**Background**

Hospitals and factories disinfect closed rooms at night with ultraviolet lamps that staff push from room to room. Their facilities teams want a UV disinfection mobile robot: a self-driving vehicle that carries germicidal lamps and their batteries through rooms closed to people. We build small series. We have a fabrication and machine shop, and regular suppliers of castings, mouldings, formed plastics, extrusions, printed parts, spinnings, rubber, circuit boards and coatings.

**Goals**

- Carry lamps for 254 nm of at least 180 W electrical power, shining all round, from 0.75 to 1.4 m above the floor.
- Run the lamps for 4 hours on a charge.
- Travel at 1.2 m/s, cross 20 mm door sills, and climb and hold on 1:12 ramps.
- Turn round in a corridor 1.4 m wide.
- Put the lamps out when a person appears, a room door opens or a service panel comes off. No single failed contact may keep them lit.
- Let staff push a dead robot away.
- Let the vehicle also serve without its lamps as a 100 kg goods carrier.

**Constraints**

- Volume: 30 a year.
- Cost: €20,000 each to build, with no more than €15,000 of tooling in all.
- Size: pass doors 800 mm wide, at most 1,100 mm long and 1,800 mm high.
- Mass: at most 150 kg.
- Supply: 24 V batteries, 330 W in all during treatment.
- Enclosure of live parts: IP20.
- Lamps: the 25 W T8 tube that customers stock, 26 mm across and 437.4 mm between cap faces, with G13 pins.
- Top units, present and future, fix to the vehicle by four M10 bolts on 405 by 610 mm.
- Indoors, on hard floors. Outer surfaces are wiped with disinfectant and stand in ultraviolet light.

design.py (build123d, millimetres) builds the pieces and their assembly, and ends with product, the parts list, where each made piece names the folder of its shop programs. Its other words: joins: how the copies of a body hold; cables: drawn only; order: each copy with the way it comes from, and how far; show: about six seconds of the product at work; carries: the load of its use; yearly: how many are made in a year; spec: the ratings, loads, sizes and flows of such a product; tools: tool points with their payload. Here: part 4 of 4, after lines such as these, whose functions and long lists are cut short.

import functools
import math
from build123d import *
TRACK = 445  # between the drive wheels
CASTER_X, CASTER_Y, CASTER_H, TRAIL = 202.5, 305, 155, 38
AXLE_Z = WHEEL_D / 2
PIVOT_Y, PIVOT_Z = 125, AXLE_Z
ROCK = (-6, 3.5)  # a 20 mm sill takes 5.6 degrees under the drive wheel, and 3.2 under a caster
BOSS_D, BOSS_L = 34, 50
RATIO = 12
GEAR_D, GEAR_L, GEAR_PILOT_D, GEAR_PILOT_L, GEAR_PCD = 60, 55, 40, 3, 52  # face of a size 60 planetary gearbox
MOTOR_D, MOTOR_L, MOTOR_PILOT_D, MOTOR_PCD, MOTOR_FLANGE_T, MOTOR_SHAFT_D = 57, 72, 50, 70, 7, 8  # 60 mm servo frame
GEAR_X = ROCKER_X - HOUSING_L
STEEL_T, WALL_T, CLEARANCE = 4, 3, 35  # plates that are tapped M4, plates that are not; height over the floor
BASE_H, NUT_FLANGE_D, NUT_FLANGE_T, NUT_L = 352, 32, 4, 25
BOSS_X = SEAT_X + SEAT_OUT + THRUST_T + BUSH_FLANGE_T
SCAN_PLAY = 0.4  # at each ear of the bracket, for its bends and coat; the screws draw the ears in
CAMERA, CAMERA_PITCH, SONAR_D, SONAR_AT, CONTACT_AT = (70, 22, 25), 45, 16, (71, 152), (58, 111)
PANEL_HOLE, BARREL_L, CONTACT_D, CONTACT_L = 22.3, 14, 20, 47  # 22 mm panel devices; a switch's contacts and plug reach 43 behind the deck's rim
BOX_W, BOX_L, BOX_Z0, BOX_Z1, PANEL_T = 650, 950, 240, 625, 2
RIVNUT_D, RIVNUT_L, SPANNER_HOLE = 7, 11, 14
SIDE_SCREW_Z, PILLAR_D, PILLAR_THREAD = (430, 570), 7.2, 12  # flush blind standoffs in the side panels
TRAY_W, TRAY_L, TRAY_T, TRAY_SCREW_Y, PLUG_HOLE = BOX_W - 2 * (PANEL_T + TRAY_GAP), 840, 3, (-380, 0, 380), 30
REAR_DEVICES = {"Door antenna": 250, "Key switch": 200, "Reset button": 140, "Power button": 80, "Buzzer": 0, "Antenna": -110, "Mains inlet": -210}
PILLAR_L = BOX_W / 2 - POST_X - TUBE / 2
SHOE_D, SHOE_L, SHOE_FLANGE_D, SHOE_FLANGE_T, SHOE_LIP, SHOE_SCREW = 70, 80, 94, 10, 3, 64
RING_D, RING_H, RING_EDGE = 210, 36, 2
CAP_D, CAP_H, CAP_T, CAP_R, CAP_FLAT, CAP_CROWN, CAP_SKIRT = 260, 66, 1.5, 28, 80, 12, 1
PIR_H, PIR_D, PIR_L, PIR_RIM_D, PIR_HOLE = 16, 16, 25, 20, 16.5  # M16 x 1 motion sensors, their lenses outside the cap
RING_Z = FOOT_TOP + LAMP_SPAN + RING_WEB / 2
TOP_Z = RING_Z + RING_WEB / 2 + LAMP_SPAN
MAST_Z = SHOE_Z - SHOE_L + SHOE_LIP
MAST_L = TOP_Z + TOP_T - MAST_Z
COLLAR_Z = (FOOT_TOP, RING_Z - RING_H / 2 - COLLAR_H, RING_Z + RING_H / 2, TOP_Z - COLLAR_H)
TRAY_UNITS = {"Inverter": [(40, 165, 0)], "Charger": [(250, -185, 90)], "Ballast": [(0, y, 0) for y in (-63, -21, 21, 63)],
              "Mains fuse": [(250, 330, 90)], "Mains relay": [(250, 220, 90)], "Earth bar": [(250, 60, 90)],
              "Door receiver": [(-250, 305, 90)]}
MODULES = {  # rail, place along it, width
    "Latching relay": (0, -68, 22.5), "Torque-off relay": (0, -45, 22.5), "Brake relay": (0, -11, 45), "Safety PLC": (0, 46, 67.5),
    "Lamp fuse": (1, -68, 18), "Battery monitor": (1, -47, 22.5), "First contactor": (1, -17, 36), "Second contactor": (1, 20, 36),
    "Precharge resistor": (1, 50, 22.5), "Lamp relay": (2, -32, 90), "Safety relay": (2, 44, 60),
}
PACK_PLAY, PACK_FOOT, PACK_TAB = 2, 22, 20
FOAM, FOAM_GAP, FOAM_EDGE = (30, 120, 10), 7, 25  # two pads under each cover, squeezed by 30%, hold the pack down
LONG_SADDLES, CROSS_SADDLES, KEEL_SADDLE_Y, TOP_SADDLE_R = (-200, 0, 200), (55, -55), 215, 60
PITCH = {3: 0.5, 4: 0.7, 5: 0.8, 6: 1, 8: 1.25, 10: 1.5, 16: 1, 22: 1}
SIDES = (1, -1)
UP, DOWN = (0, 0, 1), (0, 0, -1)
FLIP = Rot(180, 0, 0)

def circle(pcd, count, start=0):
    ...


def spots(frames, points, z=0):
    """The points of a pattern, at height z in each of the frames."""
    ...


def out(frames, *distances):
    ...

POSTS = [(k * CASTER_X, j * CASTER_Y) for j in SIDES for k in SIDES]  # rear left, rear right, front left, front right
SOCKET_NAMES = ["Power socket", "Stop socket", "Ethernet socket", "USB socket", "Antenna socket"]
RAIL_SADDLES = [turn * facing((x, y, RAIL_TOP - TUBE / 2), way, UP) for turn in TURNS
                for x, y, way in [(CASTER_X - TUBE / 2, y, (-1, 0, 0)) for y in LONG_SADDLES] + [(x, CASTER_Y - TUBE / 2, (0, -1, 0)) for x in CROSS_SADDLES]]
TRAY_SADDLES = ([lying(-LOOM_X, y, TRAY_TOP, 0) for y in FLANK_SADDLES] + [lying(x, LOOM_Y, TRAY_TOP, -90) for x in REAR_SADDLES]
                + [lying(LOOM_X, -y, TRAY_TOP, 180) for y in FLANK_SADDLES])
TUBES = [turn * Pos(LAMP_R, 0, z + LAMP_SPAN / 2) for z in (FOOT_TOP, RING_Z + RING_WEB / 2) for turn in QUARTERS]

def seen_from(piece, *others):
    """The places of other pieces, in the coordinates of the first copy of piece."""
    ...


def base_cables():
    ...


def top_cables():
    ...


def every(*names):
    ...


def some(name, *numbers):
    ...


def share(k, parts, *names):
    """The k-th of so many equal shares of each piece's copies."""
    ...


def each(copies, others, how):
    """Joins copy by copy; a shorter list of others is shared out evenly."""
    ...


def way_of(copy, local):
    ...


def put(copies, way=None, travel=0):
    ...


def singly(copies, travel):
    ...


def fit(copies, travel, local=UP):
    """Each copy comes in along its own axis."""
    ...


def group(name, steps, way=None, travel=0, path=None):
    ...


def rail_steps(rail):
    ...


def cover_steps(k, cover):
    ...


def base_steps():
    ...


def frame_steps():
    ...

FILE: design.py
def earth_steps(number):
    return fit(some("Earth stud", number), 25, DOWN) + fit(some("Earth nut", number), 20)


def tray_steps():
    return (put(every("Tray")) + fit(every("Tray nut"), 10) + put(share(1, 2, "Standoff"), DOWN, 25) + earth_steps(1)
            + fit(every("Tray grommet", "Blind grommet") + every("Cable saddle")[len(RAIL_SADDLES) + 1:-1], 10)
            + put(every(*TRAY_UNITS, "Fan", "Lamp controller") + some("Battery plug", 2), UP, 30) + put(every("Fan filter"), UP, 30)
            + rail_steps(1) + rail_steps(2) + fit(every("Tray unit screw") + share(1, 2, "Board screw"), 15) + fit(every("Fan screw"), 45))


def column_steps():
    """Each of the lower three collars is slid down the mast by itself and finds its place there, before its bolts are tightened.
    The lamp leads are laid in the collars' notches and through the ring before the reflectors cover them."""
    slide = lambda copies, z: put(copies, UP, MAST_Z + MAST_L + RING_H - z)
    collar = lambda k: slide(some("Collar", k + 1), COLLAR_Z[k])
    grubs = lambda *ks: fit([copy for k in ks for copy in share(k, 4, "Collar set screw")], 45)
    top = (put(every("Top plate")) + fit(every("Top plate nut", "Lead grommet") + every("Cable saddle")[-1:], 10) + earth_steps(2)
           + fit(some("Collar", 4), 20, DOWN) + fit(share(2, 3, "Collar bolt"), 40))
    cap, holders = put(every("Cap")) + fit(every("Motion sensor"), 35) + fit(every("Sensor nut"), 35), every("Lamp holder")
    return (put(every("Foot flange")) + put(every("Mast shoe"), DOWN, 30) + put(every("Mast"), UP, SHOE_L + 50) + collar(0) + fit(every("Shoe bolt"), 40)
            + grubs(0) + fit(every("Shoe set screw"), 20) + collar(1) + grubs(1) + slide(every("Middle ring"), RING_Z) + collar(2)
            + grubs(2) + singly(every("Collar bolt")[:8], 40) + group("top", top, UP, 40) + grubs(3) + fit(every("Mast end grommet"), 10)
            + singly(holders[4:12], 20) + singly(every("Ring holder screw"), 35) + singly(every("Ring holder nut"), 20)
            + fit(every("Reflector"), 130, (0, 1, 0)) + fit(every("Reflector screw"), 15)
            + singly(holders[:4] + holders[12:], 15) + singly(every("Holder screw"), 20) + group("cap", cap, UP, 80) + fit(every("Cap screw"), 15))


def panel_steps(panel, stud, more=()):
    return group(panel.lower(), put([panel]) + earth_steps(stud) + list(more), way_of(panel, UP), 80)


def top_steps():
    devices = fit([every(name)[-1] for name in REAR_DEVICES], CONTACT_L + 10) + fit(every("Panel nut")[10:], CONTACT_L)
    clinched = lambda k: fit(share(k, 2, "Return nut"), 10) + fit(share(k, 2, "Side standoff"), 30, DOWN)
    lid = put(every("Lid")) + put(every("Lid stud"), UP, 50) + fit(every("Stop button"), CONTACT_L + 10) + fit(some("Panel nut", 10), CONTACT_L)
    by_the_front = lambda lift: [[0, 0, lift], [0, -BOX_L / 2, 0]]
    steps = (group("subframe", frame_steps(), UP, 60) + fit(every("Deck washer"), 20) + fit(every("Deck bolt"), 65)
             + group("tray", tray_steps(), path=[[0, 0, 20], [TRAY_W + 30, 0, 0]]) + fit(every("Tray screw"), 25) + fit(every("Deck plug"), 60)
             + fit(every("Panel switch"), 100, (0, 1, 0)) + singly(every("Switch screw"), 25)
             + group("lid", lid, UP, 60) + fit(every("Stud nut"), 40) + group("column", column_steps(), UP, SHOE_L + 20) + singly(every("Foot screw"), 35)
             + [{"put": every("Lamp battery"), "path": by_the_front(2)}]
             + group("strap", cover_steps(1, "Battery strap"), path=by_the_front(PACK_TAB - FOAM_GAP)) + fit(every("Strap screw"), 15)
             + panel_steps("Side panel-1", 3, clinched(0)) + panel_steps("Side panel-2", 4, clinched(1)) + singly(every("Side screw"), 50)
             + panel_steps("Front panel-1", 5) + panel_steps("Rear panel-1", 6, devices) + fit(every("Panel screw"), 25))
    for k, at in enumerate(TUBES):
        tube = share(k, len(TUBES), "UV tube", "Tube cap")
        steps += [{"put": tube, "turn": {"at": tuple(at.position), "axis": UP, "angle": 90}, "from": way_of(tube[0], (1, 0, 0)), "travel": 80}]
    return steps


def joins():
    deck, walls, posts = every("Deck"), every("Side wall"), every("Rear post", "Front post")
    bars, frame_posts = every("Frame cross bar"), every("Frame post")
    rails = [rail for k in (1, 2) for rail in some("Long rail", k) * len(LONG_SADDLES) + some("Cross rail", k) * len(CROSS_SADDLES)]
    welds = [  # MIG fillets on the steel chassis and rockers, TIG on the aluminium subframe
        *((copy, deck[0]) for copy in walls + posts + every("Bulkhead", "Keel")),
        *((copy, wall) for copy in every("Battery shelf", "Bulkhead", "Keel") for wall in walls),
        *zip(every("Keel"), every("Bulkhead")), *zip(every("Shaft seat"), walls), *zip(every("Deck nut"), posts),
        *zip(every("Caster pad"), every("Rocker", "Front post")), *zip(every("Rocker boss"), every("Rocker")),
        *zip(every("Long rail") * 2, posts), *zip(sorted(every("Cross rail") * 2), posts), ("Socket plate-1", "Cross rail-1"),
        *((rail, bar) for rail in every("Frame bottom rail") for bar in bars[:2]), *zip(every("Bolt sleeve"), every("Frame bottom rail") * 2),
        *zip(frame_posts, sorted(bars[:2] * 2)), *zip(frame_posts, sorted(bars[2:4] * 2)), *zip(frame_posts, every("Frame top rail") * 2),
        *((copy, bar) for copy in every("Frame top rail", "Column plate") for bar in bars[4:]), *zip(every("Tray end"), bars),
    ]
    return [
        *([a, b, "weld"] for a, b in welds),
        *each(every("Rocker bush"), every("Rocker boss"), "press"),
        *each(every("Bearing inner ring"), every("Wheel shaft"), "press"),
        *each(every("Key"), every("Wheel shaft"), "press"),
        *each(every("Tyre"), every("Wheel hub"), "glue"),
        *each(every("Sun pinion"), every("Motor rotor"), "press"),  # the gearbox's clamping hub grips the motor shaft
        *each(every("Tube cap"), every("UV tube"), "glue"),  # cemented by the lamp's maker
        # The holder's spring contacts grip the pins; they lie inside it and are not drawn
        *([cap, f"Lamp holder-{8 * (k // 8) + 4 * (1 - k % 2) + k % 8 // 2 + 1}", "clamp"] for k, cap in enumerate(every("Tube cap"))),
        # Self-clinching standoffs, nuts and studs; their knurls and flush heads are not drawn
        *each(every("Standoff"), deck + every("Tray"), "press"),
        *each(every("Tray nut"), every("Tray"), "press"),
        *each(every("Earth stud"), every("Tray", "Top plate", "Side panel", "Front panel", "Rear panel"), "press"),
        *each(every("Top plate nut"), every("Top plate"), "press"),
        *each(every("Lid stud"), every("Lid"), "press"),
        *each(every("Side standoff"), every("Side panel"), "press"),
        *each(every("Return nut"), every("Side panel"), "press"),
        *each(every("Rivet nut"), every("Frame bottom rail"), "crimp"),
        # The tube inserts and the saddles' pegs are ribbed
        *each(every("Tube insert"), frame_posts, "press"),
        *each(every("Cable saddle"), rails + some("Keel", 2) + every("Tray") * len(TRAY_SADDLES) + every("Top plate"), "press"),
        # Grommets sit in their holes by a groove; one lip at most is drawn
        *each(every("Deck grommet"), deck, "press"),
        *each(every("Bulkhead grommet"), some("Bulkhead", 2), "press"),
        *each(every("Lead grommet"), every("Top plate"), "press"),
        *each(every("Mast end grommet"), every("Mast shoe", "Mast"), "press"),
        *each(every("Tray grommet", "Blind grommet"), every("Tray"), "press"),
        *each(every("Band grommet"), every("Front guard", "Rear guard", "Side guard"), "press"),
        *each(every("Battery grommet"), every("Battery box", "Battery strap"), "press"),
        *each(every("Deck plug"), every(*SOCKET_NAMES[:2], *SOCKET_NAMES[3:]), "press"),  # each plug has a locking ring
        # Modules snap on and off their rail by a sprung latch; drawn rigid, they slide on from its end
        *([f"{name}-1", f"DIN rail-{rail + 1}", "clamp"] for name, (rail, *_) in MODULES.items()),
        *each(every("Battery plug"), every("Battery box", "Tray"), "glue"),
        *(join for foam in ("Battery pad", "Battery liner") for join in each(every(foam), every("Battery box", "Battery strap"), "glue")),
        *each(every("Ultrasonic sensor"), every("Sensor carrier"), "glue"),
        *each(every("Foam tape"), every("Nose cover", "Tail cover") * 2 + sorted(every("Side cover") * 2), "glue"),
        *each(every("Foam tape"), every("Light guide", "End light band") + sorted(every("Side light band") * 2), "glue"),
        *(["Top cover-1", rail, "rests"] for rail in every("Long rail", "Cross rail")),
    ]


def running_gear():
    """Bodies, joints and what drives them."""
    bodies, joints, couples, drives, stops, wheels = {"chassis": every("Deck")}, [], [], [], [], []
    hinge = lambda name, on, at, axis, **more: {"name": name, "type": "hinge", "on": on, "moves": name, "at": at, "axis": axis, **more}
    for k, (side, x) in enumerate(zip(("left", "right"), SIDES)):
        own = lambda *names: share(k, 2, *names)
        rocker, wheel, rotor = f"{side} rocker", f"{side} wheel", f"{side} rotor"
        bodies[rocker] = (own("Rocker", "Rocker boss", "Rocker bush", "Bearing housing", "Bearing outer ring", "Gear housing", "Motor housing", "Motor stator",
                              "Motor brake", "Encoder", "Drive bolt", "Motor screw") + share(k, 4, "Caster pad", "Caster plate", "Caster bolt"))
        bodies[wheel] = own("Wheel shaft", "Bearing inner ring", "Key", "Wheel spacer", "Wheel hub", "Tyre", "Planet carrier") + share(k, 4, "End washer", "End screw")
        bodies[rotor] = own("Motor rotor", "Sun pinion", "Brake disc", "Encoder disc")
        # A rocker stands still on a level floor, and follows an uneven one.
        joints += [hinge(rocker, "chassis", (x * (BOSS_X + BOSS_L / 2), PIVOT_Y, PIVOT_Z), (1, 0, 0), range=list(ROCK), holds_by="load"),
                   hinge(wheel, rocker, (x * TRACK / 2, 0, AXLE_Z), (1, 0, 0)),
                   hinge(rotor, rocker, (x * (GEAR_X - GEAR_L - MOTOR_L / 2), 0, AXLE_Z), (1, 0, 0))]
        stops += [{"joint": rocker, "at": angle, "between": [own("Rocker")[0], buffer]} for angle, buffer in zip(ROCK, own("Buffer"))]
        couples += [{"follows": rotor, "drive": wheel, "ratio": RATIO, "between": own("Sun pinion", "Planet carrier"), "unit": True}]
        drives += [{"joint": wheel, "by": own("Motor housing", "Motor rotor"), "rated": 6.8, "peak": 15, "speed": 1400, "brake": True}]  # 0.64 N m through 12:1 at 89%
        wheels += [[wheel, own("Tyre")[0]]]
    for k, (where, (x, y)) in enumerate(zip(("rear left", "rear right", "front left", "front right"), POSTS)):
        swivel, wheel = f"{where} swivel", f"{where} caster"
        bodies[swivel], bodies[wheel] = share(k, 4, "Caster fork"), share(k, 4, "Caster wheel")
        joints += [hinge(swivel, ("left rocker", "right rocker", "chassis", "chassis")[k], (x, y, CASTER_H - 15), UP),
                   hinge(wheel, swivel, (x, y + TRAIL, AXLE_Z), (1, 0, 0))]
        wheels += [[wheel, bodies[wheel][0]]]
    return {"bodies": bodies, "joints": joints, "couples": couples, "drives": drives, "stops": stops, "rolls": {"along": [0, -1, 0], "wheels": wheels}}


def thread(d, start, end, male=False):
    return {"male": male, "d": d, "pitch": PITCH[d], "from": tuple(start), "to": tuple(end)}


def tapped(places, d, depth):
    return [thread(d, at.position, (at * Pos(0, 0, -depth)).position) for at in places]


def made(material, finish, *names):
    return {name: {"folder": name.lower().replace(" ", "_"), "material": material, "finish": finish} for name in names}


def bought(what, finish, grams, material="ABS", **more):
    return {"bought": what, "finish": finish, "grams": grams, "material": material, **more}


def panel_device(what, finish, grams=30):
    return bought(what, finish, grams, threads=[thread(22, (0, 0, 0), (0, 0, -BARREL_L), True)])


STEEL, ALUMINIUM, SHEET = "mild steel S235", "aluminium 6061-T6", "aluminium 5052-H32"
GEARBOX_NAME = "planetary gearbox size 60, 12:1, hollow keyed output, greased for life"
MOTOR_NAME = "brushless servo motor 24 V 200 W 3000 rpm with twin-output encoder and spring-applied brake of 0.6 N m, 0.3 A"
CASTER_NAME = "swivel castor 125 x 32, polyurethane tread, 150 kg"
SCANNER_NAME = "safety laser scanner 270 degrees 24 V 6 W, with scan data by Ethernet"
TUBE_NAME = "UV-C lamp tube T8 G13 25 W 254 nm, ozone-free"
# Every screw of the drives, rockers, casters and mast, and the buffers' studs, go in with medium thread-locker
STANDARD = {
    "ISO4762 M3x8": ("Board screw", "Sensor screw"), "ISO4762 M3x12": ("Holder screw",), "ISO4762 M3x25": ("Ring holder screw",),
    "ISO4762 M4x16": ("Motor screw", "Switch screw"), "ISO4762 M4x35": ("Fan screw",), "ISO4762 M5x25": ("Collar bolt",), "ISO4762 M5x45": ("Drive bolt",),
    "ISO4762 M5x35": ("Shoe bolt",), "ISO4026 M6x10": ("Shoe set screw",),
    "ISO4762 M6x16": ("End screw",), "ISO4762 M6x25": ("Foot screw",), "ISO4762 M8x12": ("Caster bolt",), "ISO4762 M10x55": ("Deck bolt",),
    "ISO7380 M3x6": ("Reflector screw",), "ISO7089 M10": ("Deck washer",),
    "ISO7380 M4x8": ("Battery box screw", "Deck screw", "Carrier screw", "Corner screw", "Tray unit screw", "Strap screw", "Cap screw", "Bracket screw"),
    "ISO7380 M4x10": ("Cover screw",),
    "ISO7380 M5x10": ("Scanner screw", "Panel screw", "Side screw"), "ISO7380 M5x16": ("Tray screw",),
    "ISO4026 M6x6": ("Shaft set screw",), "ISO4026 M6x20": ("Collar set screw",), "TAPPING 2.9x9.5": ("Corner cover screw",),
    "ISO4032 M3": ("Ring holder nut",), "ISO7040 M5": ("Stud nut", "Earth nut"), "CLINCH M4": ("Tray nut",), "CLINCH M5": ("Top plate nut", "Return nut"),
    "STANDOFF M3x12": ("Standoff",), "STUD M5x16": ("Earth stud", "Lid stud"),
    "BEARING 6003": ("Bearing inner ring", "Bearing outer ring"),
}

product = {
    "name": "UV-C disinfection mobile robot",
    "yearly": 30,
    "pieces": {
        **made(STEEL, "black paint", "Deck", "Side wall", "Bulkhead", "Keel", "Battery shelf", "Shaft seat", "Rear post", "Front post", "Long rail",
               "Cross rail", "Deck nut", "Socket plate", "Caster pad", "Rocker", "Rocker boss", "Scanner bracket"),
        **made(STEEL, "zinc steel", "End washer"),
        **made("steel C45", "blackened steel", "Pivot shaft", "Wheel shaft"),
        **made("free-cutting steel 11SMnPb30", "blackened steel", "Wheel spacer", "Bearing housing"),
        **made(ALUMINIUM, "aluminium", "Wheel hub", "Bolt sleeve", "Column plate", "Mast shoe", "Collar"),
        **made("aluminium 6063-T6", "aluminium", "Frame post", "Frame cross bar", "Frame bottom rail", "Frame top rail", "Mast"),
        **made(SHEET, "black paint", "Battery box", "Battery strap", "Front guard", "Rear guard", "Side guard"),
        **made(SHEET, "aluminium", "Tray", "Tray end", "Top plate"),
        **made(SHEET, "white paint", "Lid", "Side panel", "Front panel", "Rear panel", "Cap"),
        **made(ALUMINIUM, "white paint", "Foot flange", "Middle ring"),
        **made("aluminium 1050-H14", "polished aluminium", "Reflector"),
        **made("ABS", "white plastic", "Nose cover", "Tail cover", "Side cover", "Top cover"),
        **made("acrylic", "#3fa9dc plastic", "Light guide"),
        **made("PA12", "black plastic", "Corner cover", "Sensor carrier"),
        **made("FR4", "green plastic", "Interface board", "Lamp controller"),
        **{name: {"bought": size} for size, names in STANDARD.items() for name in names},
        "Key": bought("parallel key DIN 6885 A 5 x 5 x 16", "steel", 3, "steel C45"),
        "Thrust washer": bought("polymer thrust washer 20 x 36 x 1", "dark grey plastic", 1, "acetal (POM)"),
        "Rocker bush": bought("flanged polymer bush 20 x 23 x 16", "dark grey plastic", 3, "acetal (POM)"),
        # The buffer's stud is steel
        "Buffer": bought("rubber buffer 20 x 10 with M6 stud", "black rubber", 12, "rubber NR", threads=[thread(6, (0, 0, 0), (0, 0, -6), True)]),
        "Tyre": bought("polyurethane tyre 125 x 32 on a steel band", "#262626 plastic", 290, STEEL),
        "Gear housing": bought(GEARBOX_NAME, "black paint", 650, STEEL, threads=tapped(spots([Pos()], circle(GEAR_PCD, 4, 45)), 5, 15)
                               + tapped(spots([Pos()], circle(MOTOR_PCD, 4, 45), 10 - GEAR_L), 4, 10)),
        "Planet carrier": bought(GEARBOX_NAME, "steel", 300, STEEL),
        "Sun pinion": bought(GEARBOX_NAME, "steel", 15, STEEL),
        "Motor housing": bought(MOTOR_NAME, "black paint", 260, ALUMINIUM),
        "Motor stator": bought(MOTOR_NAME, "copper", 500, "copper"),
        "Motor rotor": bought(MOTOR_NAME, "steel", 320, STEEL),
        "Motor brake": bought(MOTOR_NAME, "black paint", 200, STEEL),
        "Brake disc": bought(MOTOR_NAME, "steel", 20, STEEL),
        "Encoder": bought(MOTOR_NAME, "black plastic", 35),
        "Encoder disc": bought(MOTOR_NAME, "steel", 8, STEEL),
        "Caster plate": bought(CASTER_NAME, "blackened steel", 380, STEEL),
        "Caster fork": bought(CASTER_NAME, "blackened steel", 420, STEEL),
        "Caster wheel": bought(CASTER_NAME, "#262626 plastic", 330, "PA6"),
        "Base battery": bought("lithium NMC battery 24 V 40 Ah with protection board and thermistor", "#24457a plastic", 8500),
        "Lamp battery": bought("lithium iron phosphate battery 24 V 50 Ah with protection board and thermistor", "dark grey plastic", 13000),
        "Battery plug": bought("two-pole battery connector 50 A, mated pair on an adhesive base", "#5a6fc4 plastic", 90, "PC"),
        "Battery grommet": bought("edge grommet strip", "grey rubber", 3, "rubber EPDM"),
        "Battery pad": bought("self-adhesive EPDM foam strip 30 x 10, 120 long", "black plastic", 5, "foam"),
        "Battery liner": bought("self-adhesive EPDM foam strip 12 x 3, 120 long", "black plastic", 0.6, "foam"),
        "Bulkhead grommet": bought("edge grommet strip", "black rubber", 10, "rubber EPDM"),
        "Cable saddle": bought("push-in cable saddle 24 x 40 for a 5 mm hole", "white plastic", 2.5, "PA6"),
        "Deck grommet": bought("split cable entry grommet for a 36 mm hole, nine ways", "black rubber", 5, "rubber EPDM"),
        "Band grommet": bought("grommet for a 14 mm hole", "black rubber", 0.5, "rubber EPDM"),
        "Lead grommet": bought("flush grommet for a 9 mm hole", "white rubber", 0.2, "silicone"),
        "Mast end grommet": bought("grommet for a 44 mm hole", "black rubber", 4, "rubber EPDM"),
        "Tray grommet": bought("membrane grommet for a 30 mm hole, pierced", "black rubber", 2, "rubber EPDM"),
        "Blind grommet": bought("blind grommet for a 30 mm hole", "black rubber", 2, "rubber EPDM"),
        "Computer": bought("fanless computer 24 V 35 W", "dark grey paint", 1000, ALUMINIUM),
        "Router": bought("dual-band router 24 V 5 W with four Ethernet ports", "white plastic", 180),
        "Supply": bought("stabilised DC/DC supply 24 V 15 A", "aluminium", 650, SHEET),
        "Fuse block": bought("six-way blade fuse block 24 V with 3 A, 2 A and 1 A fuses", "black plastic", 90),
        "Control fuse": bought("fused distribution block 24 V with a 2 A fuse and four plug ways", "black plastic", 70),
        "Charge fuse": bought("fuse holder 24 V with a 20 A fuse and two inputs", "black plastic", 50),
        "Transient protector": bought("transient protector 24 V 30 A", "black plastic", 60),
        "Loudspeaker": bought("loudspeaker 8 ohm 3 W in a case", "black plastic", 90),
        "Motor controller": bought("two-channel brushless motor controller 24 V 2 x 30 A with CAN, torque-off input and separate logic supply",
                                   "aluminium", 440, ALUMINIUM),
        "Precharge relay": bought("force-guided relay 24 V 6 A, in a case", "red plastic", 70),
        "Drive resistor": bought("aluminium-clad resistor 22 ohm 50 W", "aluminium", 40, ALUMINIUM),
        "Inverter": bought("sine inverter 24 V to 230 V 500 W with overload cut-out and RCD", "#2f6fb5 paint", 2600, ALUMINIUM),
        "Charger": bought("battery charger 230 V to 24 V 10 A", "black paint", 1100, ALUMINIUM),
        "Ballast": bought("electronic ballast 230 V 2 x 25 W", "white paint", 250, "steel DC01"),
        "Panel switch": bought("inductive safety switch 24 V, 12 mm range on aluminium", "red plastic", 60),
        "Mains fuse": bought("two-pole fuse holder 230 V with T3.15 A fuses", "black plastic", 45),
        "Mains relay": bought("force-guided relay with a 230 V coil and two break contacts, in a case", "grey plastic", 70),
        "Door receiver": bought("two-channel safety radio receiver 24 V 3 W for door switches, contacts that open with a door or on loss of the link",
                                "yellow plastic", 150),
        "Reserve battery": bought("lithium iron phosphate battery 24 V 0.6 Ah in a case, with charger and output diode", "dark grey plastic", 250),
        "Minus bar": bought("six-way distribution block 24 V 60 A", "blue plastic", 80),
        "Earth bar": bought("seven-way earth block", "green plastic", 90),
        "DIN rail": bought("DIN rail 35 x 7.5 x 190", "zinc steel", 65, "galvanised steel DX51D"),
        "Latching relay": bought("latching relay 24 V 50 A, rail clip", "grey plastic", 130),
        "Torque-off relay": bought("force-guided relay 24 V 40 A, rail clip", "red plastic", 150),
        "Brake relay": bought("relay 24 V 0.2 A with six 30 A break contacts that short the windings, rail clip", "grey plastic", 240),
        "Safety PLC": bought("safety PLC 24 V 4 W with two encoder inputs and 1 A outputs, rail clip", "yellow plastic", 420),
        "Lamp fuse": bought("fuse holder with 25 A fuse, rail clip", "white plastic", 70),
        "First contactor": bought("DC contactor 24 V 25 A with mirror contact, rail clip", "grey plastic", 220),
        "Second contactor": bought("DC contactor 24 V 25 A with mirror contact, rail clip", "grey plastic", 220),
        "Battery monitor": bought("isolating transducer for 30 V and 25 A, two 0 to 5 V outputs, rail clip", "grey plastic", 90),
        "Precharge resistor": bought("resistor 22 ohm 50 W in a case, rail clip", "grey plastic", 90),
        "Lamp relay": bought("two-channel safety relay 24 V with monitored start, read-back and a delayed output, rail clip", "yellow plastic", 400),
        "Safety relay": bought("safety relay 24 V with manual reset, rail clip", "yellow plastic", 300),
        "Scanner body": bought(SCANNER_NAME, "yellow paint", 950, "aluminium A380",
                               threads=tapped(out(seen_from("Scanner body", "Scanner screw")[:4], -STEEL_T - SCAN_PLAY), 5, 8)),
        "Scanner head": bought(SCANNER_NAME, "black plastic", 250, "PC"),
        "Depth camera": bought("time-of-flight depth camera with one lens, 100 x 80 degrees, USB 5 V 3 W", "dark grey paint", 60, ALUMINIUM,
                               threads=tapped([Pos(k * CAMERA_PITCH / 2, 0, 0) * FLIP for k in SIDES], 3, 6)),
        "Charging contact": bought("docking contact block 24 V 15 A with blocking diode", "black plastic", 35, "PA6", threads=tapped([Pos(0, 10, 0) * FLIP], 3, 7)),
        "Ultrasonic sensor": bought("ultrasonic sensor 5 V 40 kHz", "black plastic", 8),
        "Foam tape": bought("double-sided foam tape 19 x 1.6, 280 long", "grey plastic", 3, "foam"),
        "End light band": bought("RGB LED light strip 24 V 3 W, 350 long", "#4fc3f0 plastic", 40, "PC"),
        "Side light band": bought("RGB LED light strip 24 V 5 W, 590 long", "#4fc3f0 plastic", 65, "PC"),
        "Disconnect switch": bought("battery disconnect switch 100 A", "red plastic", 130),
        "Charge port": bought("two-pole charge socket 24 V 15 A with blocking diode", "brown plastic", 40),
        "Main breaker": panel_device("22 mm push-to-reset circuit breaker 32 A DC", "black plastic", 45),  # its case is not drawn
        "Brake release": panel_device("22 mm selector switch 24 V 3 A, two positions, three changeover contacts", "black plastic", 45),
        "Power button": panel_device("22 mm one-piece push button 24 V, power", "blue plastic"),
        "Reset button": panel_device("22 mm one-piece push button 24 V, reset", "yellow plastic"),
        "Power socket": panel_device("22 mm four-pin socket 24 V 10 A", "black plastic"),
        "Stop socket": panel_device("22 mm ten-pin socket for the stop circuit", "black plastic"),
        "Ethernet socket": panel_device("22 mm Ethernet socket", "black plastic"),
        "USB socket": panel_device("22 mm USB socket", "black plastic"),
        "Antenna socket": panel_device("22 mm antenna socket", "black plastic"),
        "Stop button": {**panel_device("22 mm emergency stop button with a painted aluminium head, two channels 24 V", "red paint", 90), "material": ALUMINIUM},
        "Key switch": panel_device("22 mm key switch, two channels 24 V", "chrome", 60),
        "Buzzer": panel_device("22 mm buzzer 24 V", "black plastic"),
        "Mains inlet": panel_device("22 mm three-pole charging inlet 230 V 6 A", "black plastic"),
        "Antenna": panel_device("22 mm stub antenna 2.4 and 5 GHz", "black plastic"),
        "Door antenna": panel_device("22 mm stub antenna 868 MHz", "black plastic"),
        "Panel nut": bought("ring nut M22 x 1", "black plastic", 2, "PA6", threads=[thread(22, (0, 0, 0), (0, 0, 4))]),
        "Deck plug": bought("keyed cable plug with a long locking sleeve", "black plastic", 35),
        "Rivet nut": bought("flush rivet nut M5", "zinc steel", 2, STEEL, threads=[thread(5, (0, 0, 0), (0, 0, -RIVNUT_L))]),
        "Tube insert": bought("ribbed insert for square tube 30 x 30 x 3", "black plastic", 4, "LDPE"),
        "Side standoff": bought("blind self-clinching standoff M5 x 20", "white paint", 5, STEEL, threads=tapped([Pos(0, 0, PILLAR_L)], 5, PILLAR_THREAD)),
        "Fan": bought("fan 120 x 25, 24 V 3 W", "black plastic", 150),
        "Fan filter": bought("filter guard for a 120 mm fan", "black plastic", 25),
        "Lamp holder": bought("ceramic twist-lock lamp holder G13, a spring clip for each pin", "white plastic", 18, "bakelite"),
        "UV tube": bought(TUBE_NAME, "#a8f0ff plastic", 70, "glass"),
        "Tube cap": bought(TUBE_NAME, "aluminium", 4, SHEET),
        "Motion sensor": bought("M16 passive infrared motion sensor 24 V, 120 degrees, two contacts that open on motion or loss of power", "white plastic", 12,
                                threads=[thread(PIR_D, (0, 0, 0), (0, 0, -PIR_L), True)]),
        "Sensor nut": bought("ring nut M16 x 1", "white plastic", 0.5, "PA6", threads=[thread(PIR_D, (0, 0, 0), (0, 0, 3))]),
    },
    **running_gear(),
    "joins": joins(),
    "tools": [{"on": "Long rail-1", "at": [0, 0, BASE_H], "payload_kg": 100}],
    "carries": [{"on": every("Deck nut"), "newtons": 1000}],
    # The long leads lie in looms, in saddles on the base's rails and on the tray.
    # Base rail, 24 V from the 40 Ah battery: battery plug, disconnect switch, 32 A breaker, latching relay, and back by the minus bar; 6 mm2 leads.
    #   Motor controller, 2 x 20 A peak, through the torque-off relay. The brake relay shorts each motor's three phases by a lead of its own.
    #   The precharge relay and the 22 ohm drive resistor bridge the torque-off relay. Before a restart they fill the controller's capacitors at
    #   1.3 A for 0.3 s, so the main contact closes on under 0.1 V. Both relays open at a stop, and the PLC reads both back.
    #   Each motor has its 2.5 mm2 lead from that controller. Each encoder has one lead to the controller, and one to the safety PLC.
    #   The charge port and the docking contacts, each behind its diode, feed the battery's side of the disconnect through a 20 A fuse.
    # Control rail, 24 V 1 A, live while the robot is off: a 6 mm2 link from the latching relay's battery side to the 2 A control fuse, which alone
    #   feeds both power buttons, that relay's setting coil and, through the reserve battery's case, the brake release.
    #   The interface board resets the relay once the computer is down.
    #   Brake release: at "run" the PLC feeds both spring-applied brakes, 0.3 A each, and the brake relay's coil through it. At "release" this rail
    #   feeds them, which also lifts the short, and its third contact has the PLC keep the drives off. With a flat battery or a tripped breaker
    #   the reserve battery feeds them, 0.8 A for 45 minutes; its diode keeps it from feeding the rest of this rail.
    # Logic rail, 24 V 15 A from the supply, behind the transient protector. The fuse block gives computer, deck socket and safety PLC 3 A each,
    #   the interface board 2 A, and the router and the motor controller's logic 1 A each; so CAN and the wheel counts run on through a stop.
    #   Safety PLC: both scanners, both encoders, reset button, stop socket. It sets the scanners' fields by speed and trips on overspeed.
    #   It stops the drives on two channels, the torque-off relay and the controller's torque-off input, and then drops the brake relay.
    #   It drops the brakes at standstill, or 1 s after a stop; without power they close by themselves.
    #   Interface board (5 V and 3.3 V of its own): gyroscope, CAN to the motor controller, power button, relay coil, light bands, ultrasound.
    #   Computer (5 V USB): both cameras, loudspeaker, interface board, USB socket.
    #   Router: computer, an Ethernet lead with the scans from each scanner, Ethernet and antenna sockets.
    # Lamp rail, 24 V 11 A from the 50 Ah battery: battery plug, 25 A fuse, battery monitor, two contactors in series, inverter.
    #   The first contactor fills the inverter's capacitors through the 22 ohm resistor, at 1.2 A; the second bridges it 1 s later.
    #   The charger feeds the battery through that fuse, from the mains inlet and its two-pole fuse.
    # 230 V 1.1 A from the inverter: four twin ballasts, with a two-core PTFE lead to each holder, outside the mast.
    # Earth: the inlet's core has its own stud on the tray. The earth bar leads on to the inverter, each panel and the column's top plate;
    #   frame, lid, foot flange and cap are bonded by their screws, on faces that are masked when they are coated.
    # Top control rail, 24 V 1.2 A from the deck socket: safety relay, lamp relay, door receiver, lamp controller.
    #   Safety relay: the stop button, either panel switch, or mains at the inlet (by the mains relay) drops it. It cuts the drives by the
    #   stop socket, and drops the lamp relay. A reset button frees the drives again, and never lights the lamps.
    #   Lamp relay: it alone feeds the contactors' coils, and reads their mirror contacts back. Its two channels run in series through the safety
    #   relay, the key switch, the door receiver, the lamp controller's hold relay and the four motion sensors, these by one screened lead in the
    #   mast. Dropping it leaves the drives live.
    #   Door receiver: it guards the closed-off rooms at all times, by a radio switch on each of their doors; those belong to the site
    #   Motion sensors: a moving infrared sensor takes warm fittings for people, so the lamps burn only at a halt. Nothing bridges the sensors.
    #   Lamp controller: on the operator's command by radio it treats the room halt by halt. At each, 2 s after the wheels stop, it closes its
    #   hold relay, sounds the buzzer for 30 s, then asks the lamp relay for light.
    #   It lets that relay go, and so puts the lamps out, before the wheels turn, and at the end of the dose, a radio stop, a scanner trip,
    #   a flat battery, a dark tube, or 0.5 s without word from the computer; so does a reset or loss of power.
    #   Any trip needs a new command, also while the hold relay is open; only the motion sensors don't count then. They come last in the lamp
    #   relay's channels, so the controller reads those channels ahead of its hold relay. It also runs the fan.
    "cables": base_cables() + top_cables(),
    "order": base_steps() + top_steps(),
    "show": [
        {"move": {"roll": 700}, "seconds": 2.2},
        {"move": {f"{end} {side} swivel": 180 for end in ("front", "rear") for side in ("left", "right")}, "seconds": 0.8},
        {"move": {"roll": 0}, "seconds": 2.2},
        {"light": True, "seconds": 0.8},
    ],
    # Volts are the batteries'; lamps and charger work at 230 V. Hours are the lamps' on their own battery
    "spec": {"size": [BOX_W, None, TOP_Z - CAP_SKIRT + CAP_H], "grams": 127000, "volts": 24, "watts": 330, "ip": 20, "run_hours": 4},
}
